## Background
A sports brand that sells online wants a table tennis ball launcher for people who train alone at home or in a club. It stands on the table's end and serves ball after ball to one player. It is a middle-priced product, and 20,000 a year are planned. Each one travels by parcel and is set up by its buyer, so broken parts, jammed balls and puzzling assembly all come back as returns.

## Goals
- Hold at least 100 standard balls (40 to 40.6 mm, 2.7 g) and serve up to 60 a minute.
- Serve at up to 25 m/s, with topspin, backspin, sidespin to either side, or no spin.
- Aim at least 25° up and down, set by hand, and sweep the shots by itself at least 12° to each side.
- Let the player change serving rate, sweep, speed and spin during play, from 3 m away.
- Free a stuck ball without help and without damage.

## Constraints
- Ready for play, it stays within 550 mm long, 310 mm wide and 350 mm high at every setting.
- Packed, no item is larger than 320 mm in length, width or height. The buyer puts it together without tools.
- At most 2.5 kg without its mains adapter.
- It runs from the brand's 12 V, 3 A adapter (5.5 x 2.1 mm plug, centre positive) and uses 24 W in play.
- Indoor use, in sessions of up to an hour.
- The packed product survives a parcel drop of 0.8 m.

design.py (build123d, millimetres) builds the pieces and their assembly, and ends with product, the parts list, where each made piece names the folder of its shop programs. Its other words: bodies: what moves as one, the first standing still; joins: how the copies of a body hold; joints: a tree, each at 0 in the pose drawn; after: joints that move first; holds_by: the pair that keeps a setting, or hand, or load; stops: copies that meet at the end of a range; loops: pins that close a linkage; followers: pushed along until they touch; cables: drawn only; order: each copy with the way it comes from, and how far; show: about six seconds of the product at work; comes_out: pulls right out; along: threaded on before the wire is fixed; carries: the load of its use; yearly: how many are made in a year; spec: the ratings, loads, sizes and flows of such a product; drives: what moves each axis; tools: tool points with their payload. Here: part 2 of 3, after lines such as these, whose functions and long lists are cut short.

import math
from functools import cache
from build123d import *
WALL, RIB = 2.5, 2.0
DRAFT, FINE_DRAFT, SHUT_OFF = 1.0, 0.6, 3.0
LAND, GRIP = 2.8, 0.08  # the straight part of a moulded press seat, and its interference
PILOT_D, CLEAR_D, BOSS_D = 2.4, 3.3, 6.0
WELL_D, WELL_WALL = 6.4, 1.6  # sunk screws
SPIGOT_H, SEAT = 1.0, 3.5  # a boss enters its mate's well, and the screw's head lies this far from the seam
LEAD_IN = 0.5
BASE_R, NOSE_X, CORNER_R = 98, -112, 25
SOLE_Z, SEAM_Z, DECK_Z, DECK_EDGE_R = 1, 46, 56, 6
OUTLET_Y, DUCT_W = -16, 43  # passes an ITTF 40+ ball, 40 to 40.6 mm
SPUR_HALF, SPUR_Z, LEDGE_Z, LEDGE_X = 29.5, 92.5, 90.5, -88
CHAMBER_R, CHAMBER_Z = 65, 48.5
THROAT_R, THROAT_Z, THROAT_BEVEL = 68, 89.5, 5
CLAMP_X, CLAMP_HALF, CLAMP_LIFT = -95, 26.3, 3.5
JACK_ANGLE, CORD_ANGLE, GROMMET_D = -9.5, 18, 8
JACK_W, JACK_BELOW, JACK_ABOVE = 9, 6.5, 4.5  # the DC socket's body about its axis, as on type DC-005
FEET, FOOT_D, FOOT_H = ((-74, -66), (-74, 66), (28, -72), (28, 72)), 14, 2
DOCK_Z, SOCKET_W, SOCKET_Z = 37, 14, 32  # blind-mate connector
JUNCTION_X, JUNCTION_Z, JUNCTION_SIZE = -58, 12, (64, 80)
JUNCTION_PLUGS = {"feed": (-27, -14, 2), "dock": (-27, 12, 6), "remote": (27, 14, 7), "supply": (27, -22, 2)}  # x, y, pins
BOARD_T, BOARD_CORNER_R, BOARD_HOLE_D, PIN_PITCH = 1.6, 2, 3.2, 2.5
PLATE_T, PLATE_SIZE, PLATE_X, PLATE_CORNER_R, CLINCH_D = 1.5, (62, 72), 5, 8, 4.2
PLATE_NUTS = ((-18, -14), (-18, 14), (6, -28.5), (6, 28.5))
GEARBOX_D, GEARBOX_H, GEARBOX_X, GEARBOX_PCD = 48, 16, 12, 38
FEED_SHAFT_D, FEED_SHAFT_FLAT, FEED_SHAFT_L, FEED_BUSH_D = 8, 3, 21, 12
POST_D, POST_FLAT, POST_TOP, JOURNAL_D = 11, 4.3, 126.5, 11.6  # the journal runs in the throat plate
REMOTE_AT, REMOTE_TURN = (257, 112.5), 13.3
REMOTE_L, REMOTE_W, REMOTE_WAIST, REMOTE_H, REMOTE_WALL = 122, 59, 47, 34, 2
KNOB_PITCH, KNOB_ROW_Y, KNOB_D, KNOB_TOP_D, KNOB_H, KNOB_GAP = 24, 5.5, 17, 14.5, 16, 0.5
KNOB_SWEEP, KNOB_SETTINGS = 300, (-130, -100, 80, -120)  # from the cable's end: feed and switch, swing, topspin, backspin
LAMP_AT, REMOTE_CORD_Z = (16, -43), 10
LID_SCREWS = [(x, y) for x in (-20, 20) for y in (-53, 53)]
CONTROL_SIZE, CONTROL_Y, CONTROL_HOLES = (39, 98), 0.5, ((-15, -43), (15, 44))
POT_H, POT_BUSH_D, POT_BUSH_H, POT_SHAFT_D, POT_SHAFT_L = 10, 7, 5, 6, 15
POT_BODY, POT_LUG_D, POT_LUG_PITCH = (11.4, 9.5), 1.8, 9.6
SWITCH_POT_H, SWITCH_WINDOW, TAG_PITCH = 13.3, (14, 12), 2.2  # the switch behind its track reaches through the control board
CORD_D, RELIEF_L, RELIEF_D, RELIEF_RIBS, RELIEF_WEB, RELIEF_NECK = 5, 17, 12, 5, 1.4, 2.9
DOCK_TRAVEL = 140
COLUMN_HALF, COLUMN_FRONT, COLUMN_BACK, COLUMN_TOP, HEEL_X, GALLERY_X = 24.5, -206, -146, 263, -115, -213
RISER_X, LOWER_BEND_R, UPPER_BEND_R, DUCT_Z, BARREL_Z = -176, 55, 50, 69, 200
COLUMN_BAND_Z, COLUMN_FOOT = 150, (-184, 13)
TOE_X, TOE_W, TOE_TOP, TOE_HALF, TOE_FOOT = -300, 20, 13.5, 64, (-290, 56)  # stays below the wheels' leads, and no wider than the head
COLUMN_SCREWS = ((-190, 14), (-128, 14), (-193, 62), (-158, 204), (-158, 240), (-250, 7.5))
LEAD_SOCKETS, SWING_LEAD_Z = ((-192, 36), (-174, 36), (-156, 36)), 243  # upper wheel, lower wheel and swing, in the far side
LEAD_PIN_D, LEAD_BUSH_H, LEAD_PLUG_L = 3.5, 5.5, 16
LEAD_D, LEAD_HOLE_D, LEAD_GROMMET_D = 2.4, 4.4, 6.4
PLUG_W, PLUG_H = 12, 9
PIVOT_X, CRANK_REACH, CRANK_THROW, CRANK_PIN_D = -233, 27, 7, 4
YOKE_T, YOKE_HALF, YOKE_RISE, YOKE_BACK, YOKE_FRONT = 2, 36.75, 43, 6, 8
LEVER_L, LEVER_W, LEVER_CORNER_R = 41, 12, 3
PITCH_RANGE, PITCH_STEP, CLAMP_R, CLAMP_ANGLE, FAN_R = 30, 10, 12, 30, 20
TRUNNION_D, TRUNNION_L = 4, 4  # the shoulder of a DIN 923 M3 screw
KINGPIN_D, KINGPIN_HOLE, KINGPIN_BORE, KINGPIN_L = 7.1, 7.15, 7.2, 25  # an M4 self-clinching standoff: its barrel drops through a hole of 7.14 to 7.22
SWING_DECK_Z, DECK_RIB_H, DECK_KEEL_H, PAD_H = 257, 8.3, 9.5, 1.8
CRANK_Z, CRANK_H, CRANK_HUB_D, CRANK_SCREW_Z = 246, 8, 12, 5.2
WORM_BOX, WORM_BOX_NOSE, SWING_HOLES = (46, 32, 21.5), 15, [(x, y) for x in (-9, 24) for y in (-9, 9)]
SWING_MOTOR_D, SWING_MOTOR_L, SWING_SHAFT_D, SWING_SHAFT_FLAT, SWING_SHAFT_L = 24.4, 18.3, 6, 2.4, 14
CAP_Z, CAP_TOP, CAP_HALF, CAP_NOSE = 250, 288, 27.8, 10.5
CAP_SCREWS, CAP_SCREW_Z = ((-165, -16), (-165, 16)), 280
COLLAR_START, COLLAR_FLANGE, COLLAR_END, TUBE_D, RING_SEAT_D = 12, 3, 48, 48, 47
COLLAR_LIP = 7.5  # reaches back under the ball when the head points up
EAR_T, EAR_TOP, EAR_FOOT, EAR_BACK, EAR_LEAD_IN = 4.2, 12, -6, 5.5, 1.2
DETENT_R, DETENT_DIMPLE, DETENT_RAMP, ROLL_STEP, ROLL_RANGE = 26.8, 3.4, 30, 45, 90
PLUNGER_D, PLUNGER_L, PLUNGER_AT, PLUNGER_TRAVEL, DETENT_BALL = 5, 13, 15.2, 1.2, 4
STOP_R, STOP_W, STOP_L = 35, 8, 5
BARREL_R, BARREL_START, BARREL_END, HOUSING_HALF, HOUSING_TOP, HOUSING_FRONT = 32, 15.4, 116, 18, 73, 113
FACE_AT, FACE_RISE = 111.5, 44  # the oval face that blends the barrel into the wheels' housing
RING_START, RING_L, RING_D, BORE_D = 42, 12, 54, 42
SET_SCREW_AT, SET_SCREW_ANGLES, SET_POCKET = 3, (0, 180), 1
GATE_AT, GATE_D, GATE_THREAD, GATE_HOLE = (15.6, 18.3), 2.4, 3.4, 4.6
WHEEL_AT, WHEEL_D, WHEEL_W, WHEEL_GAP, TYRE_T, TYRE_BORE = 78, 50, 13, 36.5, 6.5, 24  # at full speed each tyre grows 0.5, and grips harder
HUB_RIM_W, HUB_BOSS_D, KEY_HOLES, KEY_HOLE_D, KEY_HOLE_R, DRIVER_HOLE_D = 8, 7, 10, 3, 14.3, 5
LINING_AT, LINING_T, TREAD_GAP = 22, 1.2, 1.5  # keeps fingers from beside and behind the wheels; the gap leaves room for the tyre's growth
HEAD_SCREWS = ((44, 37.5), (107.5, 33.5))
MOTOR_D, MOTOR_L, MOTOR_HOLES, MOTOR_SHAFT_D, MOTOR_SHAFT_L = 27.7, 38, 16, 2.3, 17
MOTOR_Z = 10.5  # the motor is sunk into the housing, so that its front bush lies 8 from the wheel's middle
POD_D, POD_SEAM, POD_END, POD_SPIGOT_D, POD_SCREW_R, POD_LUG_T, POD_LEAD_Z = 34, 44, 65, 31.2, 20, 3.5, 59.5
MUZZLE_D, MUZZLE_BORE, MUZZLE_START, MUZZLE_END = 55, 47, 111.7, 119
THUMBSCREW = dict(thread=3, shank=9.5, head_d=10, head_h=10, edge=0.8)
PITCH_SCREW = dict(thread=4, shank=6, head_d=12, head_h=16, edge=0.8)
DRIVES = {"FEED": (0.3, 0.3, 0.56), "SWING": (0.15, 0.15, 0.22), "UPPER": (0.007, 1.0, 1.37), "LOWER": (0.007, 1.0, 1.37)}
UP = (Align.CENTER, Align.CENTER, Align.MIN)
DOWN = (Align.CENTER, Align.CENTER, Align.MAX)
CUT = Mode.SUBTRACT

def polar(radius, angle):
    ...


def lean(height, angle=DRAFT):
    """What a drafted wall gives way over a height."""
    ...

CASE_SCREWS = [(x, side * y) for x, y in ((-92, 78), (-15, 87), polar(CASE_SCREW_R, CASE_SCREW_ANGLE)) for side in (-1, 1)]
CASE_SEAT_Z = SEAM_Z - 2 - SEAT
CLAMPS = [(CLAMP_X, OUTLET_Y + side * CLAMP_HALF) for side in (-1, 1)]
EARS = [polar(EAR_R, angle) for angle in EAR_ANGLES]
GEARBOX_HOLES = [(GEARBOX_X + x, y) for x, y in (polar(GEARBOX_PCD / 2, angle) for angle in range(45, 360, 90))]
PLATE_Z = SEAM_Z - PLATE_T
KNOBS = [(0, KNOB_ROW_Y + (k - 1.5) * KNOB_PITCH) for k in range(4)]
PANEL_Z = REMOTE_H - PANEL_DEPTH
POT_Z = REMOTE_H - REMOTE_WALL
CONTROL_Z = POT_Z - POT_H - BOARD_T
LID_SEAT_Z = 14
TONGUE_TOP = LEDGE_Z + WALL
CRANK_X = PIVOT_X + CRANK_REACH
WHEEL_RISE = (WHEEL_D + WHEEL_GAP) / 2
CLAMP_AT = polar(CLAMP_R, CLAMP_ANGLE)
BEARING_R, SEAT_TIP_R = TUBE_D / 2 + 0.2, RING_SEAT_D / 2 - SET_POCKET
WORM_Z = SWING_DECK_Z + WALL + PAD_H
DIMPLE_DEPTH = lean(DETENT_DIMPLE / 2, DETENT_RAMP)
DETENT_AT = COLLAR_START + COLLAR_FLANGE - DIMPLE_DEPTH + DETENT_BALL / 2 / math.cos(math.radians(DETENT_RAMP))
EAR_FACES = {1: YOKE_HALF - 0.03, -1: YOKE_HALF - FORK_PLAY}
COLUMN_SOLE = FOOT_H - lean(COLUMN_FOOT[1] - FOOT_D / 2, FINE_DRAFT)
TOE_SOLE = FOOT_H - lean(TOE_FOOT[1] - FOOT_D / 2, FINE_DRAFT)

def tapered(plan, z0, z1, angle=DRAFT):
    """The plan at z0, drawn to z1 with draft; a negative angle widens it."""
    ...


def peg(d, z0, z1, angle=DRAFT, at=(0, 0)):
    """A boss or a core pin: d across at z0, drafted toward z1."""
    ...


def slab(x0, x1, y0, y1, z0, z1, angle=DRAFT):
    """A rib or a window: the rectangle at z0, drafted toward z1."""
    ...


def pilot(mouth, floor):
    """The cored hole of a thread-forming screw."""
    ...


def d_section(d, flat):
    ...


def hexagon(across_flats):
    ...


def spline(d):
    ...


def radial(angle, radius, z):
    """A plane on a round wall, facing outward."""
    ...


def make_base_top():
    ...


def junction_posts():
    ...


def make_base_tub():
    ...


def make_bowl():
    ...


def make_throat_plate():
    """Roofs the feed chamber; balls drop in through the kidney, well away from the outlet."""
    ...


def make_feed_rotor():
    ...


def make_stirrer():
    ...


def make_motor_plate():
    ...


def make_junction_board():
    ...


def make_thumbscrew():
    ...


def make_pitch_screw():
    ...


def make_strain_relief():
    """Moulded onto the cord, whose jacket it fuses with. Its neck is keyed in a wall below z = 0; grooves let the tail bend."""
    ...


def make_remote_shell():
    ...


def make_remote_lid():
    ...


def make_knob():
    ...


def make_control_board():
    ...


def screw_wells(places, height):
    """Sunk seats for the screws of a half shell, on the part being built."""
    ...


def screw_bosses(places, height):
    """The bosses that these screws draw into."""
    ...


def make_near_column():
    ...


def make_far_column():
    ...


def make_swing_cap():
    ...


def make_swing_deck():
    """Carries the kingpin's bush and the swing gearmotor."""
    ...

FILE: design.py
def crank_blank():
    with BuildPart() as crank:
        with BuildSketch():
            Circle(CRANK_HUB_D / 2)
            with Locations((CRANK_THROW / 2, 0)):
                SlotCenterToCenter(CRANK_THROW, 2 * CRANK_PIN_D)
        extrude(amount=WALL)
        add(peg(CRANK_HUB_D, WALL, CRANK_H))
        add(peg(CRANK_PIN_D, 0, -4.5, FINE_DRAFT, (CRANK_THROW, 0)))
        add(tapered(d_section(SWING_SHAFT_D + 0.1, SWING_SHAFT_FLAT + 0.05), WORM_Z - SWING_SHAFT_L - CRANK_Z, CRANK_H, -FINE_DRAFT), mode=CUT)
    return crank.part


@cache
def make_crank():
    """A set screw bears on the shaft's flat."""
    with BuildPart() as crank:
        add(crank_blank())
        add(Solid.make_cylinder(1.5, CRANK_HUB_D, radial(0, 0, CRANK_SCREW_Z)), mode=CUT)
    return crank.part


def cheek_outline():
    """Corners of a yoke cheek about the pitch axis, x forward and y upward; a notch marks each elevation."""
    low, high = CLAMP_ANGLE - PITCH_RANGE, CLAMP_ANGLE + PITCH_RANGE
    notches = [polar(FAN_R - depth, angle + off) for angle in range(low, high + 1, PITCH_STEP) for off, depth in ((-3, 0), (0, 1.1), (3, 0))]
    tip = polar(FAN_R, low - 20)
    return [(-YOKE_BACK, tip[1]), tip, *notches, (YOKE_FRONT, math.sqrt(FAN_R**2 - YOKE_FRONT**2))]


@cache
def make_yoke():
    """Origin where the swing and pitch axes cross; x toward the bowl."""
    top, outer = YOKE_RISE + YOKE_T, YOKE_HALF + YOKE_T
    with BuildPart() as yoke:
        with BuildSketch(Plane.YZ.offset(-FAN_R)) as section:
            with Locations((0, top)):
                Rectangle(2 * outer, 80, align=(Align.CENTER, Align.MAX))
            fillet(section.vertices().group_by(Axis.Y)[-1], 2 * YOKE_T)
            with Locations((0, YOKE_RISE - 40)):
                RectangleRounded(2 * YOKE_HALF, 80, YOKE_T, mode=CUT)
            with Locations((0, -40)):
                Rectangle(4 * outer, 20, mode=CUT)
        extrude(amount=2 * FAN_R)
        with BuildSketch(Plane((0, 0, 0), x_dir=(-1, 0, 0), z_dir=(0, 1, 0))):
            Polygon(*cheek_outline(), (YOKE_FRONT, top + 1), (-YOKE_BACK, top + 1), align=None)
            Circle(TRUNNION_D / 2 + 0.08, mode=CUT)
            SlotArc(Edge.make_circle(CLAMP_R, start_angle=CLAMP_ANGLE - PITCH_RANGE, end_angle=CLAMP_ANGLE + PITCH_RANGE), PITCH_SCREW["thread"] + 0.2, mode=CUT)
        extrude(amount=outer + 1, both=True, mode=Mode.INTERSECT)
        # Slotted lever for the crank pin
        with BuildSketch(Plane.XY.offset(YOKE_RISE)) as lever:
            with Locations((LEVER_L / 2, 0)):
                Rectangle(LEVER_L, LEVER_W)
            Rectangle(2 * YOKE_BACK, 3 * LEVER_W)
            fillet([v for v in lever.vertices() if abs(v.Y) < LEVER_W], LEVER_CORNER_R)
            with Locations((CRANK_REACH, 0)):
                SlotCenterToCenter(2 * CRANK_THROW + 1, CRANK_PIN_D + 0.2, mode=CUT)
        extrude(amount=YOKE_T)
        with Locations((0, 0, YOKE_RISE)):
            Cylinder(KINGPIN_HOLE / 2, YOKE_T, align=UP, mode=CUT)
    return yoke.part


# Head: round pieces have z along the barrel, from the pitch axis

def collar_side_holes(side):
    """Seats of the inserts in the near ear (+x) or the far one, and the pocket of the throat ring's set screw."""
    across = lambda x, u, v: Plane((side * x, v, u), z_dir=(side, 0, 0))
    inserts = [((0, 0), 4), (CLAMP_AT, 5)] if side > 0 else [((0, 0), 4)]
    return [*(Solid.make_cylinder(d / 2 - 0.025, 40, across(EAR_FACES[side] - EAR_T - 0.2, *at)) for at, d in inserts),
            Solid.make_cylinder(1.6, 40, across(SEAT_TIP_R, RING_START + SET_SCREW_AT, 0))]


def collar_bore():
    return peg(DUCT_W + 0.4, COLLAR_LIP, COLLAR_END, FINE_DRAFT)


@cache
def make_roll_collar():
    face = COLLAR_START + COLLAR_FLANGE
    with BuildPart() as collar:
        with BuildSketch(Plane.XY.offset(COLLAR_START)):
            Circle(BARREL_R)
            with Locations((-EAR_FACES[-1], EAR_FOOT)):
                Rectangle(sum(EAR_FACES.values()), EAR_TOP - EAR_FOOT, align=Align.MIN)
            Rectangle(STOP_W, STOP_R + 0.5, align=(Align.CENTER, Align.MAX))
        extrude(amount=COLLAR_FLANGE)
        add([peg(TUBE_D, face, RING_START, FINE_DRAFT), peg(TUBE_D, COLLAR_START, COLLAR_LIP, 10)])
        add(peg(RING_SEAT_D - 0.1, RING_START, COLLAR_END, FINE_DRAFT))
        # Ears, chamfered to enter the yoke, and each tied to the lip by two gussets
        for side, outer in EAR_FACES.items():
            ear = slab(side * (outer - EAR_T), side * outer, EAR_FOOT, EAR_TOP, COLLAR_START, -EAR_BACK, 0.5)
            add(ear.chamfer(EAR_LEAD_IN, None, [ear.edges().group_by(Axis.Z)[0].sort_by(Axis.X, reverse=side > 0)[0]]))
            for y in (EAR_FOOT, EAR_TOP - RIB):
                add(slab(side * (TUBE_D / 2 - 5), side * (outer - 1), y, y + RIB, COLLAR_START, COLLAR_LIP, 0.5))
        add(collar_bore(), mode=CUT)
        # Dimples for the detent above, and below the lug that the head's stops meet
        with PolarLocations(DETENT_R, 2 * ROLL_RANGE // ROLL_STEP + 1, 0, 2 * ROLL_RANGE, endpoint=True):
            with Locations((0, 0, face)):
                Cone(0.4, DETENT_DIMPLE / 2, DIMPLE_DEPTH - lean(0.4, DETENT_RAMP), align=DOWN, mode=CUT)
        add(slab(-STOP_W / 2, STOP_W / 2, -STOP_R - 0.5, -BARREL_R - 0.5, face, face + STOP_L, FINE_DRAFT))
        add(collar_side_holes(1) + collar_side_holes(-1), mode=CUT)
    return collar.part


@cache
def make_throat_ring():
    with BuildPart() as ring:
        Cylinder(RING_D / 2, RING_L, align=UP)
        Cylinder(BORE_D / 2, RING_L, align=UP, mode=CUT)
        Cylinder(RING_SEAT_D / 2, COLLAR_END - RING_START, align=UP, mode=CUT)
        chamfer(ring.edges().group_by(Axis.Z)[0].sort_by(SortBy.LENGTH)[0], 0.4)
        with Locations(*((side * GATE_AT[0], GATE_AT[1], RING_L) for side in (-1, 1))):
            Cylinder(1, GATE_THREAD, align=DOWN, mode=CUT)
            Cylinder(0.8, GATE_HOLE, align=DOWN, mode=CUT)
        with Locations(*(radial(angle, RING_D / 2, SET_SCREW_AT) for angle in SET_SCREW_ANGLES)):
            Cylinder(1.5, 5, align=DOWN, mode=CUT)
    return ring.part


@cache
def make_muzzle_ring():
    with BuildPart() as ring:
        add(peg(MUZZLE_D + 2.8, 0, 1.8, 0))
        add(peg(MUZZLE_D, 1.8, MUZZLE_END - MUZZLE_START))
        add(peg(MUZZLE_BORE, MUZZLE_END - MUZZLE_START, 0, -3), mode=CUT)
        fillet(ring.edges().group_by(Axis.Z)[-1], 0.6)
    return ring.part


# The head's shells are drawn in side view: x along the barrel from the pitch axis, y upward

def housing_plan(inset=0.0):
    top, front, rear = HOUSING_TOP - inset, HOUSING_FRONT - inset, 30 + inset / math.sin(math.radians(60))
    crest = rear + lean(top - 24, 30)
    with BuildSketch() as plan:
        Polygon((rear, -24), (crest, -top), (front, -top), (front, top), (crest, top), (rear, 24), align=None)
        fillet([v for v in plan.vertices() if abs(v.Y) > 50], 28 - inset)
    return plan.sketch


def barrel(radius, start, end):
    """Half a cylinder along x, with draft on its ends."""
    return Solid.make_cylinder(radius, 200, Plane.YZ) & slab(start, end, -50, 50, 0, 50, FINE_DRAFT)


def barrel_mouths():
    """The core stands out of both ends of the barrel, and leans there, where it shuts on the cavity."""
    mouths = []
    for radius, end, out in ((BEARING_R, BARREL_START, -1), (MUZZLE_D / 2 + 0.1, BARREL_END, 1)):
        face = end - out * (lean(radius, FINE_DRAFT) - 0.05)
        mouths.append(Solid.make_cylinder(radius, 200, Plane.YZ) & slab(face - out * WALL, face, -50, 50, radius, 0, -SHUT_OFF))
    return mouths


def head_screws():
    return [(u, side * v) for u, v in HEAD_SCREWS for side in (-1, 1)]


@cache
def head_skin(wells):
    """The shell with the screws' wells carries the upper motor, the other one the lower."""
    motor = (WHEEL_AT, WHEEL_RISE if wells else -WHEEL_RISE)
    with BuildPart() as skin:
        add(tapered(housing_plan(), 0, HOUSING_HALF))
        fillet(skin.edges().group_by(Axis.Z)[-1], 2.5)
        add(barrel(BARREL_R, BARREL_START, BARREL_END))
        with BuildSketch(Plane.YZ.offset(FACE_AT - 1)) as oval:
            Ellipse(FACE_RISE, BARREL_R + 0.5)
        add(extrude(oval.sketch, WALL + 2, mode=Mode.PRIVATE) & slab(FACE_AT, FACE_AT + WALL + 0.3, -50, 50, 0, 50, FINE_DRAFT))
        add(slab(BARREL_START + 0.6, BARREL_START + STOP_L, STOP_W / 2, STOP_W, BARREL_R - 1.5, STOP_R, FINE_DRAFT))  # roll stop
        add(peg(POD_D, HOUSING_HALF - 1, POD_SEAM, FINE_DRAFT, motor))
        add([peg(POD_SPIGOT_D, POD_SEAM, POD_SEAM + 2, FINE_DRAFT, motor), peg(POD_SPIGOT_D - 2 * lean(2, FINE_DRAFT), POD_SEAM + 2, POD_SEAM + LAND, 22, motor)])
        add(peg(MOTOR_D + 0.3, MOTOR_Z, POD_SEAM + LAND, -FINE_DRAFT, motor), mode=CUT)
        # Boss for the cap's screw, webbed to the pod
        with Locations((WHEEL_AT - POD_SCREW_R, motor[1])):
            add([peg(BOSS_D, POD_SEAM, HOUSING_HALF - 1, -FINE_DRAFT), slab(2, POD_SCREW_R - POD_D / 2 + 1, -0.9, 0.9, POD_SEAM, HOUSING_HALF - 1, -FINE_DRAFT)])
            add(pilot(POD_SEAM, POD_SEAM - 14), mode=CUT)
        if wells:
            with Locations(*head_screws()):
                add(peg(WELL_D, SEAT, BARREL_R, -DRAFT), mode=CUT)
    return skin.part


def head_shell(wells):
    motor, inner, seat_at = (WHEEL_AT, WHEEL_RISE if wells else -WHEEL_RISE), BARREL_R - WALL, PLUNGER_AT + PLUNGER_L
    pod_floor = peg(MOTOR_D + 0.3 + 2 * RIB, MOTOR_Z - WALL, BARREL_R, -FINE_DRAFT, motor)
    with BuildPart() as shell:
        add(head_skin(wells))
        add(tapered(housing_plan(WALL), 0, HOUSING_HALF - WALL) - pod_floor, mode=CUT)
        add(barrel(inner, BARREL_START + WALL, MUZZLE_START + 2.2) - pod_floor, mode=CUT)
        # Ribs: guide and seat of the detent's plunger, shoulder of the throat ring, back of the muzzle ring
        room = barrel(inner + 1, 0, 150) + tapered(housing_plan(WALL - 1), 0, HOUSING_HALF - WALL + 1)
        for front, half in ((seat_at - 4, BARREL_R), (seat_at + RIB - 0.3, BARREL_R), (RING_START - 0.25, HEAD_SCREWS[0][1]), (MUZZLE_START - 0.35, HEAD_SCREWS[1][1])):
            add(slab(front - RIB + 0.3, front, -half, half, 0, 50, -FINE_DRAFT) & room)
        add(barrel(BEARING_R, 0, 150), mode=CUT)
        add(barrel(MUZZLE_D / 2 + 0.1, MUZZLE_START + 1, 150), mode=CUT)
        add(slab(RING_START + RING_L + 6, MUZZLE_START - 1, -0.8, 0.8, BORE_D / 2 - 0.2, inner + 1, -DRAFT))  # centres the ball
        # Lining: a wall above the ball and one below, open only round the treads
        for side in (-1, 1):
            add(slab(RING_START + RING_L + 6, MUZZLE_START - 1, side * LINING_AT, side * (LINING_AT + LINING_T), 0, 50, -FINE_DRAFT) & room)
            add(peg(WHEEL_D + 2 * TREAD_GAP, 0, WHEEL_W / 2 + 1, FINE_DRAFT, (WHEEL_AT, side * WHEEL_RISE)), mode=CUT)
        add(Solid.make_cylinder(PLUNGER_D / 2 + 0.05, PLUNGER_L + 1, Plane((seat_at, DETENT_R, 0), z_dir=(-1, 0, 0))), mode=CUT)
        add(slab(BARREL_START - 1, seat_at - 1, BEARING_R - 1, DETENT_R, 0, 1.6, 0), mode=CUT)
        # The motor's two screws lie in line with the ball's push
        with Locations(motor):
            add(peg(10.2, MOTOR_Z - WALL, MOTOR_Z, 0), mode=CUT)
            with GridLocations(0, MOTOR_HOLES, 1, 2):
                add(peg(2.9, MOTOR_Z - WALL, MOTOR_Z, 0), mode=CUT)
        (screw_wells if wells else screw_bosses)(head_screws(), HOUSING_HALF)
    return shell.part


@cache
def make_near_shell():
    with BuildPart() as shell:
        add(head_shell(wells=True).mirror(Plane.XY))
    return shell.part


@cache
def make_far_shell():
    return head_shell(wells=False)


def cap_lead_hole():
    return Solid.make_cylinder(LEAD_HOLE_D / 2, 30, radial(-90, POD_D / 2 - 4, POD_LEAD_Z - POD_SEAM))


@cache
def make_motor_cap():
    length, d = POD_END - POD_SEAM, POD_D - 2 * lean(POD_SEAM - HOUSING_HALF + 1, FINE_DRAFT)
    with BuildPart() as cap:
        add(peg(d, 0, length, FINE_DRAFT))
        fillet(cap.edges().group_by(Axis.Z)[-1], 2)
        with BuildSketch() as lug:
            Polygon((11, -11), (POD_SCREW_R + 4, -3.5), (POD_SCREW_R + 4, 3.5), (11, 11), align=None)
            fillet(lug.vertices().group_by(Axis.X)[-1], 3)
        extrude(amount=POD_LUG_T, taper=DRAFT)
        add(peg(CLEAR_D, 0, POD_LUG_T, -FINE_DRAFT, (POD_SCREW_R, 0)), mode=CUT)
        add(peg(POD_SPIGOT_D + 0.2, 0, LAND + 0.2, FINE_DRAFT), mode=CUT)
        add(peg(d - 2 * RIB, LAND, length - RIB, FINE_DRAFT), mode=CUT)
        # Vents behind the brushes
        with BuildSketch(Plane.XY.offset(length)):
            with GridLocations(0, 5, 1, 4):
                SlotOverall(17, 2)
        extrude(amount=-RIB, mode=CUT)
        add(cap_lead_hole(), mode=CUT)
    return cap.part


@cache
def hub_blank():
    """A rim on a web; the tyre closes round the rim through the ring of holes under it."""
    rim_d = WHEEL_D - 2 * TYRE_T
    with BuildPart() as hub:
        for side in (-1, 1):
            add(peg(rim_d, 0, side * HUB_RIM_W / 2, 2))
            add(peg(rim_d - 2 * RIB - 0.5, side * WALL / 2, side * HUB_RIM_W / 2, -DRAFT), mode=CUT)
            add(peg(HUB_BOSS_D, 0, side * WHEEL_W / 2))
        with PolarLocations(KEY_HOLE_R, KEY_HOLES):
            Cylinder(KEY_HOLE_D / 2, WALL, mode=CUT)
    return hub.part


@cache
def make_wheel_hub():
    """The bore runs through, so that a puller bears on the shaft; its claws, and the driver for the motor's screws, pass the web's two holes."""
    with BuildPart() as hub:
        add(hub_blank())
        Cylinder((MOTOR_SHAFT_D - GRIP / 2) / 2, WHEEL_W, mode=CUT)
        for side in (-1, 1):
            add(peg(MOTOR_SHAFT_D - GRIP / 2 + 2 * LEAD_IN, side * WHEEL_W / 2, side * (WHEEL_W / 2 - LEAD_IN), 45), mode=CUT)
        with GridLocations(0, MOTOR_HOLES, 1, 2):
            Cylinder(DRIVER_HOLE_D / 2, WALL, mode=CUT)
    return hub.part


@cache
def make_tyre():
    """Bonded to the hub, and locked round its rim."""
    with BuildPart() as tyre:
        Cylinder(WHEEL_D / 2, WHEEL_W)
        chamfer(tyre.edges().filter_by(GeomType.CIRCLE), 0.5)
        for side in (-1, 1):
            add(peg(TYRE_BORE, 0, side * WHEEL_W / 2, -10), mode=CUT)
        add(hub_blank(), mode=CUT)
    return tyre.part


# Bought parts

@cache
def pan_screw(d, length, head_d, head_h, pointed=False):
    with BuildPart() as screw:
        Cylinder(head_d / 2, head_h, align=UP)
        fillet(screw.edges().group_by(Axis.Z)[-1], head_h / 2)
        with Locations((0, 0, head_h)):
            Box(0.55 * head_d, 0.14 * head_d, head_h / 2, align=DOWN, mode=CUT)
            Box(0.14 * head_d, 0.55 * head_d, head_h / 2, align=DOWN, mode=CUT)
        point = 0.8 * d if pointed else 0.12 * d
        Cylinder(d / 2, length - point, align=DOWN)
        with Locations((0, 0, -length)):
            Cone(0.1 * d if pointed else 0.38 * d, d / 2, point, align=UP)
    return screw.part


def set_screw(d, length):
    with BuildPart() as screw:
        Cylinder(d / 2, length, align=DOWN)
        chamfer(screw.edges().group_by(Axis.Z)[0], 0.35)
        extrude(hexagon(d / 2), -0.4 * length, mode=CUT)
    return screw.part


def bush(d, bore, z0, z1):
    with BuildPart() as part:
        add(peg(d, z0, z1, 0))
        add(peg(bore, z0, z1, 0), mode=CUT)
    return part.part


def make_trunnion_screw():
    """Origin where its shoulder bears."""
    with BuildPart() as screw:
        add([peg(3, 0, -4.5, 0), peg(TRUNNION_D, 0, TRUNNION_L, 0), peg(7, TRUNNION_L, TRUNNION_L + 1.8, 0)])
        with Locations((0, 0, TRUNNION_L + 1.8)):
            Box(8, 0.8, 0.9, align=DOWN, mode=CUT)
    return screw.part


def make_lead_grommet():
    """Grips its lead; the wall lies below z = 0."""
    with BuildPart() as grommet:
        add([peg(LEAD_GROMMET_D, 0, 1, 15), peg(LEAD_HOLE_D, 0, -WALL, 0), peg(LEAD_GROMMET_D, -WALL, -WALL - 1, 40)])
        add(peg(LEAD_D, 1, -WALL - 1, 0), mode=CUT)
    return grommet.part


def make_clinch_nut():
    with BuildPart() as nut:
        add([bush(6.3, 3, 0, 1.5), bush(CLINCH_D, 3, -0.9, 0)])
    return nut.part


def make_foot():
    with BuildPart() as foot:
        Cone(FOOT_D / 2 - 1.1, FOOT_D / 2, FOOT_H, align=DOWN)
    return foot.part


def make_detent_plunger():
    """Origin on the face that the ball stands out of; its spring is shut inside."""
    with BuildPart() as body:
        add(peg(PLUNGER_D, 0, PLUNGER_L, 0))
        add(peg(DETENT_BALL + 0.06, 0, DETENT_BALL + 0.2, 0), mode=CUT)
    return body.part


def make_detent_ball():
    with BuildPart() as ball:
        Sphere(DETENT_BALL / 2)
    return ball.part


def make_gate_spring():
    """Stretched across the throat between two screws, it holds the next ball back from the wheels."""
    with BuildPart() as spring:
        Cylinder(GATE_D / 2, 2 * GATE_AT[0] - 2.6, rotation=(0, 90, 0))
        Cylinder(GATE_D / 2 - 0.25, 2 * GATE_AT[0] - 3.6, rotation=(0, 90, 0), mode=CUT)
        with GridLocations(2 * GATE_AT[0], 0, 2, 1):
            add(bush(3, 2.04, -0.2, 0.2))
    return spring.part


def make_lamp():
    with BuildPart() as lamp:
        Cylinder(1.5, 5.16, align=UP)
        fillet(lamp.edges().group_by(Axis.Z)[-1], 1.4)
        Cylinder(1.9, 1, align=UP)
        with GridLocations(2.54, 0, 2, 1):
            Box(0.5, 0.5, POT_H - 1.5, align=DOWN)
    return lamp.part


def motor_tags(z, pitch, at=(0, 0)):
    with Locations((*at, z)):
        with GridLocations(0, pitch, 1, 2):
            Box(2.5, 0.5, 3, align=DOWN)


def d_shaft(d, flat, sunk, length, round_to):
    """A unit's output: round in its bush, flatted beyond it."""
    with BuildPart() as shaft:
        add(peg(d, -sunk, round_to, 0))
        add(tapered(d_section(d, flat), round_to, length, 0))
    return shaft.part


def make_feed_gearmotor():
    """Motors have their origin on the mounting face, the shaft toward +z."""
    with BuildPart() as case:
        add([peg(GEARBOX_D, 0, -GEARBOX_H, 0, (GEARBOX_X, 0)), peg(32, -GEARBOX_H, -GEARBOX_H - 19.5, 0, (GEARBOX_X + 7, 0)), peg(FEED_BUSH_D, 0, 3, 0)])
        motor_tags(-GEARBOX_H - 19.5, 22, (GEARBOX_X + 7, 0))
        add(peg(FEED_SHAFT_D + 0.06, -10.05, 3, 0), mode=CUT)
        with Locations(*GEARBOX_HOLES):
            add(peg(3, 0, -6, 0), mode=CUT)
    return case.part


def make_swing_gearmotor():
    length, width, height = WORM_BOX
    with BuildPart() as case:
        add(slab(-WORM_BOX_NOSE, length - WORM_BOX_NOSE, -width / 2, width / 2, 0, -height, 0))
        fillet(case.edges().filter_by(Axis.Z), 2)
        with Locations(Location((length - WORM_BOX_NOSE, 0, -height / 2), (0, -90, 0))):
            add(peg(SWING_MOTOR_D, 0, -SWING_MOTOR_L, 0))
            motor_tags(-SWING_MOTOR_L, 16)
        add(peg(SWING_SHAFT_D + 0.06, -18.05, 0, 0), mode=CUT)
        with Locations(*SWING_HOLES):
            add(peg(3, 0, -5, 0), mode=CUT)
    return case.part


def make_wheel_motor():
    with BuildPart() as can:
        add([peg(MOTOR_D, 0, -MOTOR_L, 0), peg(10, 2.5, -MOTOR_L - 2.5, 0)])
        motor_tags(-MOTOR_L, 20)
        add([peg(MOTOR_SHAFT_D + 0.06, -MOTOR_L - 2.5, 2.5, 0), peg(18.5, -6.95, -30.05, 0)], mode=CUT)
        with GridLocations(MOTOR_HOLES, 0, 2, 1):
            add(peg(2.5, 0, -4, 0), mode=CUT)
    return can.part


def make_wheel_armature():
    """The shaft stands out behind, where an anvil backs it while the wheel is pressed on."""
    with BuildPart() as armature:
        add([peg(MOTOR_SHAFT_D, -MOTOR_L - 3, MOTOR_SHAFT_L, 0), peg(18, -7, -30, 0)])
    return armature.part


def make_potentiometer(depth=POT_H):
    """9 mm type with an M7 bush; origin on the face that bears on the panel."""
    with BuildPart() as pot:
        Box(*POT_BODY, depth, align=DOWN)
        Cylinder(POT_BUSH_D / 2, POT_BUSH_H, align=UP)
        add(peg(POT_SHAFT_D + 0.06, -4.05, POT_BUSH_H, 0), mode=CUT)
    return pot.part


def make_switch_potentiometer():
    """Three solder tags of the track, and two of the switch."""
    with BuildPart() as pot:
        add(make_potentiometer(SWITCH_POT_H))
        with Locations((0, 0, -SWITCH_POT_H)):
            with GridLocations(TAG_PITCH, 0, 5, 1):
                Box(1.2, 0.4, 3, align=DOWN)
    return pot.part


def make_pot_shaft():
    with BuildPart() as shaft:
        add([peg(POT_SHAFT_D, -4, POT_BUSH_H + 1, 0), tapered(spline(POT_SHAFT_D), POT_BUSH_H + 1, POT_SHAFT_L, 0)])
        with Locations((0, 0, POT_SHAFT_L)):
            Box(1, 2 * POT_SHAFT_D, 7, align=DOWN, mode=CUT)
    return shaft.part


def make_panel_nut():
    with BuildPart() as nut:
        extrude(hexagon(10), 2)
        Cylinder(POT_BUSH_D / 2, 2, align=UP, mode=CUT)
    return nut.part


def make_dc_socket():
    """Takes a 5.5 x 2.1 mm plug; its neck lies in the wall below z = 0."""
    with BuildPart() as socket:
        add([peg(9.4, 0, 0.5, 0), peg(GROMMET_D - 0.1, 0, -2.9, 0), slab(-JACK_W / 2, JACK_W / 2, -JACK_BELOW, JACK_ABOVE, -2.9, -12, 0)])
        add(bush(6.2, 2.1, -9, 0.5), mode=CUT)
        add(peg(2.1, -1, 0.5, 0), mode=CUT)
        motor_tags(-12, 6)
    return socket.part


def make_dock_socket():
    """Origin on the wall's outer face at the height of the contacts, the mouth toward +z."""
    low, high = SOCKET_Z - DOCK_Z, SEAM_Z - DOCK_Z - 0.05
    with BuildPart() as socket:
        add(slab(-SOCKET_W / 2 + 0.05, SOCKET_W / 2 - 0.05, low, high, -12, 0, 0))
        for z in (0, -3.9):
            add(slab(-SOCKET_W / 2 - 2, SOCKET_W / 2 + 2, low - 1.5, high - 1.5, z, z + 1.1, 0))
        add(slab(-5.3, 5.3, -3.3, 3.3, -7, 1.1, 0), mode=CUT)
    return socket.part


def make_dock_plug():
    with BuildPart() as plug:
        add(slab(-PLUG_W / 2 + 0.05, PLUG_W / 2 - 0.05, -PLUG_H / 2 + 0.05, PLUG_H / 2 - 0.05, -10, 0, 0))
        for z in (0, -3.7):
            add(slab(-PLUG_W / 2 - 1.5, PLUG_W / 2 + 1.5, -PLUG_H / 2 - 1.5, PLUG_H / 2 + 1.5, z, z + 1.1, 0))
        add(slab(-5, 5, -3, 3, 0, 9, 0))
        chamfer(plug.edges().group_by(Axis.Z)[-1], 0.8)
    return plug.part


def make_lead_socket():
    """Takes a 3.5 x 1.35 mm DC plug; origin on the wall's inner face, the M7 bush toward +z."""
    with BuildPart() as socket:
        add([peg(10, 0, -9, 0), peg(POT_BUSH_D, 0, LEAD_BUSH_H, 0)])
        add(peg(LEAD_PIN_D, LEAD_BUSH_H - 9, LEAD_BUSH_H, 0), mode=CUT)
        motor_tags(-9, 5)
    return socket.part


def make_lead_plug():
    with BuildPart() as plug:
        add([peg(LEAD_PIN_D, 0, -9, 0), peg(8, 0, LEAD_PLUG_L - 5, 2), peg(5.5, LEAD_PLUG_L - 5, LEAD_PLUG_L, 8)])
        chamfer(plug.edges().group_by(Axis.Z)[0], 0.4)
    return plug.part


def board_plug(pins):
    """A keyed XH header with its plug in; the pins run along y."""
    with BuildPart() as plug:
        Box(5.8, (pins + 1) * PIN_PITCH - 0.1, 7, align=UP)
        Box(4.1, (pins + 1) * PIN_PITCH - 1.8, 9.8, align=UP)
    return plug.part


# Frames of the sub-assemblies
FLIP = Rot(180, 0, 0)
REMOTE = Location((*REMOTE_AT, 0), REMOTE_TURN)
UNIT = Pos(-DOCK_TRAVEL, OUTLET_Y, 0)
PIVOT = UNIT * Pos(PIVOT_X, 0, BARREL_Z)
SWING_DECK = UNIT * Pos(PIVOT_X, 0, SWING_DECK_Z)
SWING_MOTOR = UNIT * Pos(CRANK_X, 0, WORM_Z) * FLIP
CRANK = UNIT * Pos(CRANK_X, 0, CRANK_Z)
COLUMN = UNIT * Rot(90, 0, 0)
BARREL = PIVOT * Location(Plane((0, 0, 0), x_dir=(0, -1, 0), z_dir=(-1, 0, 0)))
SHELLS = PIVOT * Location(Plane((0, 0, 0), x_dir=(-1, 0, 0), z_dir=(0, 1, 0)))
WHEELS = [SHELLS * Pos(WHEEL_AT, WHEEL_RISE, 0) * Rot(0, 180, 0), SHELLS * Pos(WHEEL_AT, -WHEEL_RISE, 0) * Rot(0, 0, 180)]
MOTORS = [wheel * Pos(0, 0, MOTOR_Z) * FLIP * Rot(0, 0, 90) for wheel in WHEELS]
POTS = [REMOTE * Pos(*knob, POT_Z) for knob in KNOBS]
RELIEFS = [Location(radial(CORD_ANGLE, BASE_R + 0.05, SEAM_Z)), REMOTE * Pos(0, -REMOTE_L / 2 + 0.05, REMOTE_CORD_Z) * Rot(90, 0, 0)]
JACK = Location(radial(JACK_ANGLE, BASE_R + 0.05, SEAM_Z))
DOCK_SOCKET = Location(Plane((NOSE_X, OUTLET_Y, DOCK_Z), x_dir=(0, -1, 0), z_dir=(-1, 0, 0)))
DOCK_PLUG = UNIT * Location(Plane((HEEL_X, 0, DOCK_Z), x_dir=(0, 1, 0), z_dir=(1, 0, 0)))
PLUGS = {name: Pos(JUNCTION_X + x, y, JUNCTION_Z + BOARD_T) for name, (x, y, _) in JUNCTION_PLUGS.items()}
NEAR_CHEEK = BARREL * Pos(YOKE_HALF, CLAMP_AT[1], CLAMP_AT[0]) * Rot(0, 90, 0)
TRUNNIONS = [BARREL * Rot(0, side * 90, 0) * Pos(0, 0, face - 0.07) for side, face in EAR_FACES.items()]
GROMMETS = [*(wheel * Location(radial(-90, POD_D / 2 - 0.4, POD_LEAD_Z)) for wheel in WHEELS), UNIT * Pos(COLUMN_BACK, 0, SWING_LEAD_Z) * Rot(0, 90, 0)]
SOCKETS = [COLUMN * Pos(*at, WALL - COLUMN_HALF) * FLIP for at in LEAD_SOCKETS]
COLUMN_FEET = [UNIT * Pos(x, 0, sole) * Rot(side * FINE_DRAFT, 0, 0) * Pos(0, side * y, 0)
               for (x, y), sole in ((COLUMN_FOOT, COLUMN_SOLE), (TOE_FOOT, TOE_SOLE)) for side in (-1, 1)]

if __name__ == "__main__":
    tapping = pan_screw(2.9, 9.5, 5.5, 2.41, True)
    m3 = pan_screw(3, 6, 5.6, 2.4)
    pot_shaft = make_pot_shaft()
    assembly = Compound(children=[
        Location() * make_base_top(),  # Base top-1
        Location() * make_base_tub(),  # Base tub-1
        Location() * make_bowl(),  # Bowl-1
        Pos(0, 0, THROAT_Z) * make_throat_plate(),  # Throat plate-1
        Location() * make_feed_rotor(),  # Feed rotor-1
        Location() * make_stirrer(),  # Stirrer-1

        Pos(0, 0, POST_TOP + RIB) * tapping,  # Stirrer screw-1
        Pos(0, 0, PLATE_Z) * make_motor_plate(),  # Motor plate-1
        *[Pos(*at, PLATE_Z) * FLIP * make_clinch_nut() for at in PLATE_NUTS],  # Clinch nut
        Pos(0, 0, PLATE_Z) * make_feed_gearmotor(),  # Feed gearmotor-1
        Pos(0, 0, PLATE_Z) * d_shaft(FEED_SHAFT_D, FEED_SHAFT_FLAT, 10, FEED_SHAFT_L, 4),  # Feed shaft-1
        *[Pos(*at, SEAM_Z) * m3 for at in GEARBOX_HOLES],  # Gearbox screw
        *[Pos(*at, CHAMBER_Z) * m3 for at in PLATE_NUTS],  # Plate screw
        *[Pos(*at, THROAT_Z + WALL) * tapping for at in EARS],  # Throat screw
        *[Pos(*at, CASE_SEAT_Z) * FLIP * tapping for at in CASE_SCREWS],  # Case screw
        *[place * make_foot() for place in (*(Pos(*at, FOOT_H) for at in FEET), *COLUMN_FEET)],  # Foot
        *[Pos(*at, LEDGE_Z) * bush(4, 3, -4, 0) for at in CLAMPS],  # Clamp insert
        *[Pos(*at, TONGUE_TOP + CLAMP_LIFT) * make_thumbscrew() for at in CLAMPS],  # Thumbscrew
        Pos(JUNCTION_X, 0, JUNCTION_Z) * make_junction_board(),  # Junction board-1
        *[Pos(*at, JUNCTION_Z + BOARD_T) * tapping for at in junction_posts()],  # Junction screw
        PLUGS["feed"] * board_plug(2),  # Feed plug-1
        PLUGS["supply"] * board_plug(2),  # Supply plug-1
        PLUGS["dock"] * board_plug(6),  # Launch unit plug-1
        PLUGS["remote"] * board_plug(7),  # Remote plug-1
        JACK * make_dc_socket(),  # DC socket-1
        DOCK_SOCKET * make_dock_socket(),  # Dock socket-1
        *[place * make_strain_relief() for place in RELIEFS],  # Strain relief
        REMOTE * make_remote_shell(),  # Remote shell-1
        REMOTE * make_remote_lid(),  # Remote lid-1
        *[REMOTE * Pos(*at, LID_SEAT_Z) * FLIP * tapping for at in LID_SCREWS],  # Lid screw
        REMOTE * Pos(0, 0, CONTROL_Z) * make_control_board(),  # Control board-1
        *[REMOTE * Pos(*at, CONTROL_Z) * FLIP * tapping for at in CONTROL_HOLES],  # Control screw
        POTS[0] * make_switch_potentiometer(),  # Switch potentiometer-1
        POTS[0] * Rot(0, 0, KNOB_SETTINGS[0]) * pot_shaft,  # Switch shaft-1
        *[pot * make_potentiometer() for pot in POTS[1:]],  # Potentiometer
        *[pot * Rot(0, 0, turn) * pot_shaft for pot, turn in zip(POTS[1:], KNOB_SETTINGS[1:])],  # Potentiometer shaft
        *[place * make_panel_nut() for place in (*(REMOTE * Pos(*at, PANEL_Z) for at in KNOBS), *(socket * Pos(0, 0, WALL) for socket in SOCKETS))],  # Panel nut
        *[REMOTE * Pos(*at, REMOTE_H + KNOB_GAP) * Rot(0, 0, turn) * make_knob() for at, turn in zip(KNOBS, KNOB_SETTINGS)],  # Knob
        REMOTE * Pos(*LAMP_AT, POT_Z - 1.5) * Rot(0, 0, 90) * make_lamp(),  # Lamp-1
        COLUMN * make_near_column(),  # Near column half-1
        COLUMN * make_far_column(),  # Far column half-1
        *[COLUMN * Pos(*at, SEAT) * tapping for at in COLUMN_SCREWS],  # Column screw
        DOCK_PLUG * make_dock_plug(),  # Dock plug-1
        *[socket * make_lead_socket() for socket in SOCKETS],  # Lead socket
        *[socket * Pos(0, 0, LEAD_BUSH_H) * make_lead_plug() for socket in SOCKETS],  # Lead plug
        SWING_DECK * make_swing_deck(),  # Swing deck-1
        SWING_MOTOR * make_swing_gearmotor(),  # Swing gearmotor-1
        SWING_MOTOR * d_shaft(SWING_SHAFT_D, SWING_SHAFT_FLAT, 18, SWING_SHAFT_L, 2),  # Swing shaft-1
        *[SWING_MOTOR * Pos(*at, WALL + PAD_H) * pan_screw(3, 8, 5.6, 2.4) for at in SWING_HOLES],  # Swing motor screw
        CRANK * make_crank(),  # Crank-1
        CRANK * Location(radial(0, SWING_SHAFT_FLAT + 4, CRANK_SCREW_Z)) * set_screw(3, 4),  # Crank screw-1
        UNIT * Pos(PIVOT_X, 0, CAP_Z) * make_swing_cap(),  # Swing cap-1
        *[UNIT * Pos(*at, CAP_SCREW_Z + WALL) * tapping for at in CAP_SCREWS],  # Cap screw
        PIVOT * make_yoke(),  # Yoke-1
        PIVOT * Pos(0, 0, YOKE_RISE) * bush(KINGPIN_D, 4, 0, KINGPIN_L),  # Kingpin-1
        PIVOT * Pos(0, 0, YOKE_RISE + KINGPIN_L) * bush(9, 4.3, 0, 0.8),  # Kingpin washer-1
        PIVOT * Pos(0, 0, YOKE_RISE + KINGPIN_L + 0.8) * pan_screw(4, 8, 8, 3.1),  # Kingpin screw-1
        BARREL * make_roll_collar(),  # Roll collar-1
        *[place * bush(4, 3, -4, 0) for place in TRUNNIONS],  # Trunnion insert
        *[place * make_trunnion_screw() for place in TRUNNIONS],  # Trunnion screw
        NEAR_CHEEK * Pos(0, 0, -0.1) * bush(5, 4, -4, 0),  # Pitch insert-1
        NEAR_CHEEK * Pos(0, 0, YOKE_T) * make_pitch_screw(),  # Pitch screw-1
        BARREL * Pos(0, 0, RING_START) * make_throat_ring(),  # Throat ring-1
        *[BARREL * Location(radial(angle, SEAT_TIP_R + 4, RING_START + SET_SCREW_AT)) * set_screw(3, 4) for angle in SET_SCREW_ANGLES],  # Ring screw
        *[BARREL * Pos(side * GATE_AT[0], GATE_AT[1], RING_START + RING_L + GATE_D) * pan_screw(2, 5, 4, 1.6) for side in (-1, 1)],  # Gate screw
        BARREL * Pos(0, GATE_AT[1], RING_START + RING_L + GATE_D / 2) * make_gate_spring(),  # Gate spring-1
        SHELLS * make_near_shell(),  # Near head shell-1
        SHELLS * make_far_shell(),  # Far head shell-1
        *[SHELLS * Pos(*at, -SEAT) * FLIP * tapping for at in head_screws()],  # Head screw
        BARREL * Pos(0, DETENT_R, DETENT_AT) * make_detent_ball(),  # Detent ball-1
        BARREL * Pos(0, DETENT_R, PLUNGER_AT) * make_detent_plunger(),  # Detent plunger-1
        BARREL * Pos(0, 0, MUZZLE_START) * make_muzzle_ring(),  # Muzzle ring-1
        *[motor * make_wheel_motor() for motor in MOTORS],  # Wheel motor
        *[motor * make_wheel_armature() for motor in MOTORS],  # Wheel armature
        *[motor * Pos(side * MOTOR_HOLES / 2, 0, WALL) * pan_screw(2.5, 5, 5, 2.1) for motor in MOTORS for side in (-1, 1)],  # Wheel motor screw
        *[wheel * make_wheel_hub() for wheel in WHEELS],  # Wheel hub
        *[wheel * make_tyre() for wheel in WHEELS],  # Tyre
        *[wheel * Pos(0, 0, POD_SEAM) * make_motor_cap() for wheel in WHEELS],  # Motor cap
        *[wheel * Pos(POD_SCREW_R, 0, POD_SEAM + POD_LUG_T) * tapping for wheel in WHEELS],  # Motor cap screw
        *[place * make_lead_grommet() for place in GROMMETS],  # Lead grommet
    ])


def spot(frame, x=0.0, y=0.0, z=0.0):
    return [round(v, 3) for v in (frame * Pos(x, y, z)).position]


def way(frame, x=0.0, y=0.0, z=1.0):
    return [round(v, 4) for v in (frame * Pos(x, y, z)).position - frame.position]


def copies(name, count):
    return [f"{name}-{k + 1}" for k in range(count)]


def made(folder, material="ABS", finish="#1c1c1e plastic", **more):
    return {"folder": folder, "material": material, "finish": finish, **more}


def bought(name, finish, grams, material="steel", **more):
    return {"bought": name, "finish": finish, "material": material, "grams": grams, **more}


def tapped(d, pitch, depth, places):
    return [{"male": False, "d": d, "pitch": pitch, "from": [*at, 0], "to": [*at, -depth]} for at in places]


def male(d, pitch, z0, z1):
    return [{"male": True, "d": d, "pitch": pitch, "from": [0, 0, z0], "to": [0, 0, z1]}]


def put(names, direction, travel, **more):
    return {"put": [names] if isinstance(names, str) else names, "from": list(direction), "travel": travel, **more}


def cable(d, finish, *runs):
    """Each run is a body and its points; the cable heads from each point's neighbour to the next."""
    points = [(body, Vector(*p)) for body, *some in runs for p in some]
    headings = [(points[min(k + 1, len(points) - 1)][1] - p).normalized() + (p - points[max(k - 1, 0)][1]).normalized() if 0 < k < len(points) - 1
                else points[max(k, 1)][1] - points[max(k, 1) - 1][1] for k, (_, p) in enumerate(points)]
    return {"d": d, "finish": finish, "through": [[body, [round(v, 2) for v in p], [round(v, 3) for v in h.normalized()]] for (body, p), h in zip(points, headings)]}


# The spare length of the remote's cord lies in a hank, tied at its waist; each turn lies between the outermost and the innermost
HANK_WAIST = (165, 100)
HANK_OUTER = ((153, 108), (120, 134), (98, 182), (118, 223), (164, 186), (172, 143), (176, 112), (228, 54), (243, 0), (215, -31), (176, 6), (164, 58))
HANK_INNER = ((160, 102), (138, 128), (120, 160), (130, 184), (152, 165), (159, 130), (169, 99), (203, 52), (228, 8), (213, -12), (190, 14), (178, 60))
HANK = [(xo + (xi - xo) * share, yo + (yi - yo) * share, CORD_D / 2 + 0.2 + rise)
        for share, rise in ((0.35, 15), (1, 10), (0.6, 5.2), (0.15, 5.2), (0.75, 0), (0, 0))
        for (xo, yo), (xi, yi) in zip(HANK_OUTER, HANK_INNER)]
CORD_IN = ((124, 35, 42), (143, 23, 34), (168, 13, 27), (192, 16, 26), (208, 36, 25), (204, 66, 26), (180, 84, 26))
CORD_OUT = ((158, 92, 9), (150, 122, 13), (140, 160, 22), (122, 166, 24), (118, 140, 24), (160, 94, 30), (213, 34, 23), (236, 21, 17), (260, 15, 10))
TIE = [(HANK_WAIST[0] + 0.97 * r, HANK_WAIST[1] + 0.25 * r, 17 + z) for r, z in (polar(16, angle) for angle in range(-150, 211, 45))] + [(149, 89, 6), (151, 81, 5), (146, 77, 5), (143, 83, 5), (148, 90, 8)]

ABOVE, BELOW, NEAR, FAR, FORE = (0, 0, 1), (0, 0, -1), (0, -1, 0), (0, 1, 0), (-1, 0, 0)
TAPPING, M3 = {"bought": "TAPPING 2.9x9.5"}, {"bought": "ISO7045 M3x6"}
FEED_DRIVE = "spur gear motor 48 mm, 12 V 0.3 A, 216:1, 25 rpm, 0.3 N m, 8 mm shaft, with 100 nF capacitor"
SWING_DRIVE = "worm gear motor 4632-310, 12 V 0.15 A, 260:1, 25 rpm, 0.15 N m, with 100 nF capacitor"
WHEEL_DRIVE = "brushed DC motor RS-385, 12 V 1 A, 13000 rpm, 0.007 N m, hardened knurled shaft, with 100 nF capacitor"
POT, SWITCH_POT = "potentiometer 9 mm 10k, 300 degrees, T18 shaft", "potentiometer 9 mm 10k with 3 A switch, solder tags, 300 degrees, T18 shaft"
PLUNGER = "spring plunger 5 x 13, smooth body, 4 mm ball, 1.2 mm travel, 6 to 9 N"
KNOB_NAMES = ("feed knob", "swing knob", "topspin knob", "backspin knob")
POT_PAIRS = [("Switch potentiometer-1", "Switch shaft-1"), *zip(copies("Potentiometer", 3), copies("Potentiometer shaft", 3))]
WHEEL_NAMES = ("upper wheel", "lower wheel")
CLAMP_TURN = 360 * CLAMP_LIFT / 0.5
LEADS = ((1, "red plastic"), (-1, "black plastic"))
SOCKET_NUTS, COLUMN_PADS = copies("Panel nut", 7)[4:], copies("Foot", 8)[4:]
DOCKED = {"dock": DOCK_TRAVEL}
CORD_END = REMOTE * Pos(0, -REMOTE_L / 2 + 17, CONTROL_Z)


def through(grommet, way=1):
    """A lead's points in its grommet, going out or (-1) in."""
    return [spot(grommet, z=z) for z in (-WALL - 1.5, 0, 4)][::way]


def to_plug(k):
    return [spot(SOCKETS[k], z=LEAD_BUSH_H + LEAD_PLUG_L + out) for out in (6, 0)]


def wheel_lead(k, *loop):
    """From a wheel motor's tags out through its cap, in a loop long enough for roll, pitch and swing, to its plug in the column's far side."""
    return cable(LEAD_D, "black rubber",
                 ("head", spot(WHEELS[k], 0, 0, MOTOR_Z + MOTOR_L + 4), spot(WHEELS[k], 0, -5, POD_LEAD_Z - 1.5), *through(GROMMETS[k]), spot(GROMMETS[k], z=10)),
                 ("column", *(spot(UNIT, *at) for at in loop), *to_plug(k)))


def drive(joint, by, motor, speed):
    """Its peak is the torque at the bridge's current limit."""
    torque, amps, limit = DRIVES[motor]
    return {"joint": joint, "by": by, "rated": torque, "peak": round(torque * limit / amps, 4), "speed": speed}


product = {
    "name": "Table tennis ball launcher robot",
    "yearly": 20000,
    "pieces": {
        "Bowl": made("bowl", "PC", "#6f6b6b plastic", inside="#d3c8c0 plastic"),
        "Base top": made("base_top"),
        "Base tub": made("base_tub"),
        "Throat plate": made("throat_plate", "acetal (POM)"),
        "Feed rotor": made("feed_rotor", "acetal (POM)"),
        "Stirrer": made("stirrer", "PC", "clear"),
        "Motor plate": made("motor_plate", "galvanised steel DX51D", "zinc steel"),
        "Thumbscrew": made("thumbscrew", "brass C360", "nickel", threads=male(3, 0.5, -1.2, -THUMBSCREW["shank"])),
        "Junction board": made("junction_board", "FR4", "green"),
        "Strain relief": made("strain_relief", "TPE", "black rubber"),
        "Remote shell": made("remote_shell"),
        "Remote lid": made("remote_lid"),
        "Knob": made("knob"),
        "Control board": made("control_board", "FR4", "green"),
        "Near column half": made("near_column", finish="#262224 plastic"),
        "Far column half": made("far_column", finish="#262224 plastic"),
        "Swing deck": made("swing_deck"),
        "Swing cap": made("swing_cap"),
        "Crank": made("crank", "zinc", "zinc"),
        "Yoke": made("yoke", "steel DC01", "blackened steel"),
        "Roll collar": made("roll_collar"),
        "Pitch screw": made("pitch_screw", "brass C360", "brass", threads=male(4, 0.7, -1.2, -PITCH_SCREW["shank"])),
        "Throat ring": made("throat_ring", "aluminium 6061-T6", "aluminium"),
        "Near head shell": made("near_shell"),
        "Far head shell": made("far_shell"),
        "Muzzle ring": made("muzzle_ring", finish="#55555a plastic"),
        "Wheel hub": made("wheel_hub", "PA6"),
        "Tyre": made("tyre", "rubber NR", "#e2571e plastic"),
        "Motor cap": made("motor_cap"),
        "Feed gearmotor": bought(FEED_DRIVE, "zinc steel", 135, threads=tapped(3, 0.5, 6, GEARBOX_HOLES)),
        "Feed shaft": bought(FEED_DRIVE, "steel", 11.5),
        "Swing gearmotor": bought(SWING_DRIVE, "zinc steel", 120, threads=tapped(3, 0.5, 5, SWING_HOLES)),
        "Swing shaft": bought(SWING_DRIVE, "steel", 7),
        "Wheel motor": bought(WHEEL_DRIVE, "zinc steel", 48, threads=tapped(2.5, 0.45, 4, [(side * MOTOR_HOLES / 2, 0) for side in (-1, 1)])),
        "Wheel armature": bought(WHEEL_DRIVE, "steel", 24),
        "Switch potentiometer": bought(SWITCH_POT, "green plastic", 5, threads=male(POT_BUSH_D, 0.75, 0, POT_BUSH_H)),
        "Switch shaft": bought(SWITCH_POT, "aluminium", 1.5, "aluminium"),
        "Potentiometer": bought(POT, "green plastic", 4, threads=male(POT_BUSH_D, 0.75, 0, POT_BUSH_H)),
        "Potentiometer shaft": bought(POT, "aluminium", 1.5, "aluminium"),
        "Panel nut": bought("panel nut M7x0.75", "zinc steel", 0.8, threads=tapped(POT_BUSH_D, 0.75, -2, [(0, 0)])),
        "Gate spring": bought("extension spring 0.25 x 2.4 x 24, with eyes", "blackened steel", 0.4, "spring steel"),
        "Lamp": bought("red LED, 3 mm, long leads", "#401010 plastic", 0.2, "plastic"),
        "DC socket": bought("DC socket 5.5 x 2.1, 12 V 5 A, slot-in", "black plastic", 3, "plastic"),
        "Dock socket": bought("blind-mate socket, 6 way, 3 A, slot-in", "black plastic", 3, "plastic"),
        "Dock plug": bought("blind-mate plug, 6 way, 3 A, slot-in", "black plastic", 3, "plastic"),
        "Feed plug": bought("JST XH connector, 2 way, 3 A", "white plastic", 0.5, "plastic"),
        "Supply plug": bought("JST XH connector, 2 way, 3 A, red", "red plastic", 0.5, "plastic"),
        "Launch unit plug": bought("JST XH connector, 6 way, 3 A", "white plastic", 1.2, "plastic"),
        "Lead socket": bought("DC socket 3.5 x 1.35, 12 V 2 A, M7 bush", "black plastic", 2, "plastic", threads=male(POT_BUSH_D, 0.75, 0, LEAD_BUSH_H)),
        "Lead plug": bought("DC plug 3.5 x 1.35, 12 V 2 A, moulded on its lead", "black plastic", 2, "plastic"),
        "Remote plug": bought("JST XH connector, 7 way, 3 A", "white plastic", 1.4, "plastic"),
        **dict.fromkeys(("Throat screw", "Case screw", "Junction screw", "Lid screw", "Control screw", "Column screw", "Cap screw", "Head screw", "Motor cap screw", "Stirrer screw"), TAPPING),
        # Machine screws that turn or shake are bought with a nylon locking patch, which their names leave out
        **dict.fromkeys(("Gearbox screw", "Plate screw"), M3),
        "Swing motor screw": {"bought": "ISO7045 M3x8"},
        "Wheel motor screw": {"bought": "ISO7045 M2.5x5"},
        "Gate screw": {"bought": "ISO7045 M2x5"},
        **dict.fromkeys(("Ring screw", "Crank screw"), {"bought": "ISO4026 M3x4"}),
        "Kingpin screw": {"bought": "ISO7045 M4x8"},
        "Kingpin washer": {"bought": "ISO7089 M4"},
        "Kingpin": {"bought": f"STANDOFF M4x{KINGPIN_L}"},
        "Clinch nut": {"bought": "CLINCH M3"},
        **dict.fromkeys(("Clamp insert", "Trunnion insert"), {"bought": "INSERT M3x4"}),
        "Pitch insert": {"bought": "INSERT M4x4"},
        "Trunnion screw": bought("shoulder screw DIN 923 M3x4, with locking patch", "blackened steel", 1, threads=male(3, 0.5, 0, -4.5)),
        "Lead grommet": bought("gripping grommet 4.4 x 2.5, for 2.4 mm cable", "black rubber", 0.1, "rubber EPDM"),
        "Detent plunger": bought(PLUNGER, "steel", 1.2),
        "Detent ball": bought(PLUNGER, "steel", 0.3),
        "Foot": {"bought": f"FOOT {FOOT_D}x{FOOT_H}"},
    },
    "bodies": {
        "base": ["Base top-1"],
        "rotor": ["Feed shaft-1", "Feed rotor-1", "Stirrer-1", "Stirrer screw-1"],
        "near thumbscrew": ["Thumbscrew-1"],
        "far thumbscrew": ["Thumbscrew-2"],
        **{name: [shaft, knob] for name, (_, shaft), knob in zip(KNOB_NAMES, POT_PAIRS, copies("Knob", 4))},
        "column": ["Near column half-1", "Far column half-1", *copies("Column screw", len(COLUMN_SCREWS)), "Dock plug-1", "Swing deck-1",
                   "Swing gearmotor-1", *copies("Swing motor screw", 4), "Swing cap-1", *copies("Cap screw", 2), "Lead grommet-3",
                   *copies("Lead socket", 3), *SOCKET_NUTS, *copies("Lead plug", 3), *COLUMN_PADS],
        "crank": ["Swing shaft-1", "Crank-1", "Crank screw-1"],
        "yoke": ["Yoke-1", "Kingpin-1", "Kingpin washer-1", "Kingpin screw-1"],
        "collar": ["Roll collar-1", *copies("Trunnion insert", 2), *copies("Trunnion screw", 2), "Pitch insert-1", "Throat ring-1",
                   *copies("Ring screw", 2), *copies("Gate screw", 2), "Gate spring-1"],
        "pitch screw": ["Pitch screw-1"],
        "head": ["Near head shell-1", "Far head shell-1", *copies("Head screw", 4), "Detent plunger-1", "Muzzle ring-1",
                 *copies("Wheel motor", 2), *copies("Wheel motor screw", 4), *copies("Motor cap", 2), *copies("Motor cap screw", 2), *copies("Lead grommet", 2)],
        "detent": ["Detent ball-1"],
        **{name: [f"Wheel armature-{k}", f"Wheel hub-{k}", f"Tyre-{k}"] for k, name in enumerate(WHEEL_NAMES, 1)},
    },
    "joins": [
        ["Bowl-1", "Base top-1", "snap"],  # a bayonet, whose pips click in behind the hooks
        ["Feed rotor-1", "Feed shaft-1", "press"],
        *[[nut, "Motor plate-1", "press"] for nut in copies("Clinch nut", 4)],
        *[[insert, "Base top-1", "press"] for insert in copies("Clamp insert", 2)],  # knurled, and set with heat
        *[[foot, "Base tub-1", "glue"] for foot in copies("Foot", 4)],
        *[[foot, half, "glue"] for foot, half in zip(COLUMN_PADS, 2 * ("Near column half-1", "Far column half-1"))],
        *[[plug, socket, "press"] for plug, socket in zip(copies("Lead plug", 3), copies("Lead socket", 3))],  # the socket's contacts grip it, and it pulls out
        # Only the headers are soldered; their plugs pull out
        *[[f"{plug} plug-1", "Junction board-1", "solder"] for plug in ("Feed", "Supply", "Launch unit", "Remote")],
        *[[pot, "Control board-1", "solder"] for pot, _ in POT_PAIRS[1:]],
        ["Lamp-1", "Control board-1", "solder"],
        *[[knob, shaft, "press"] for (_, shaft), knob in zip(POT_PAIRS, copies("Knob", 4))],
        ["Kingpin-1", "Yoke-1", "press"],  # a self-clinching standoff, drawn without its head
        *[[part, "Roll collar-1", "press"] for part in (*copies("Trunnion insert", 2), "Pitch insert-1")],  # knurled, and set with heat
        *[[f"Wheel hub-{k}", f"Wheel armature-{k}", "press"] for k in (1, 2)],  # the shaft's knurl is drawn plain
        *[[f"Tyre-{k}", f"Wheel hub-{k}", "overmould"] for k in (1, 2)],
    ],
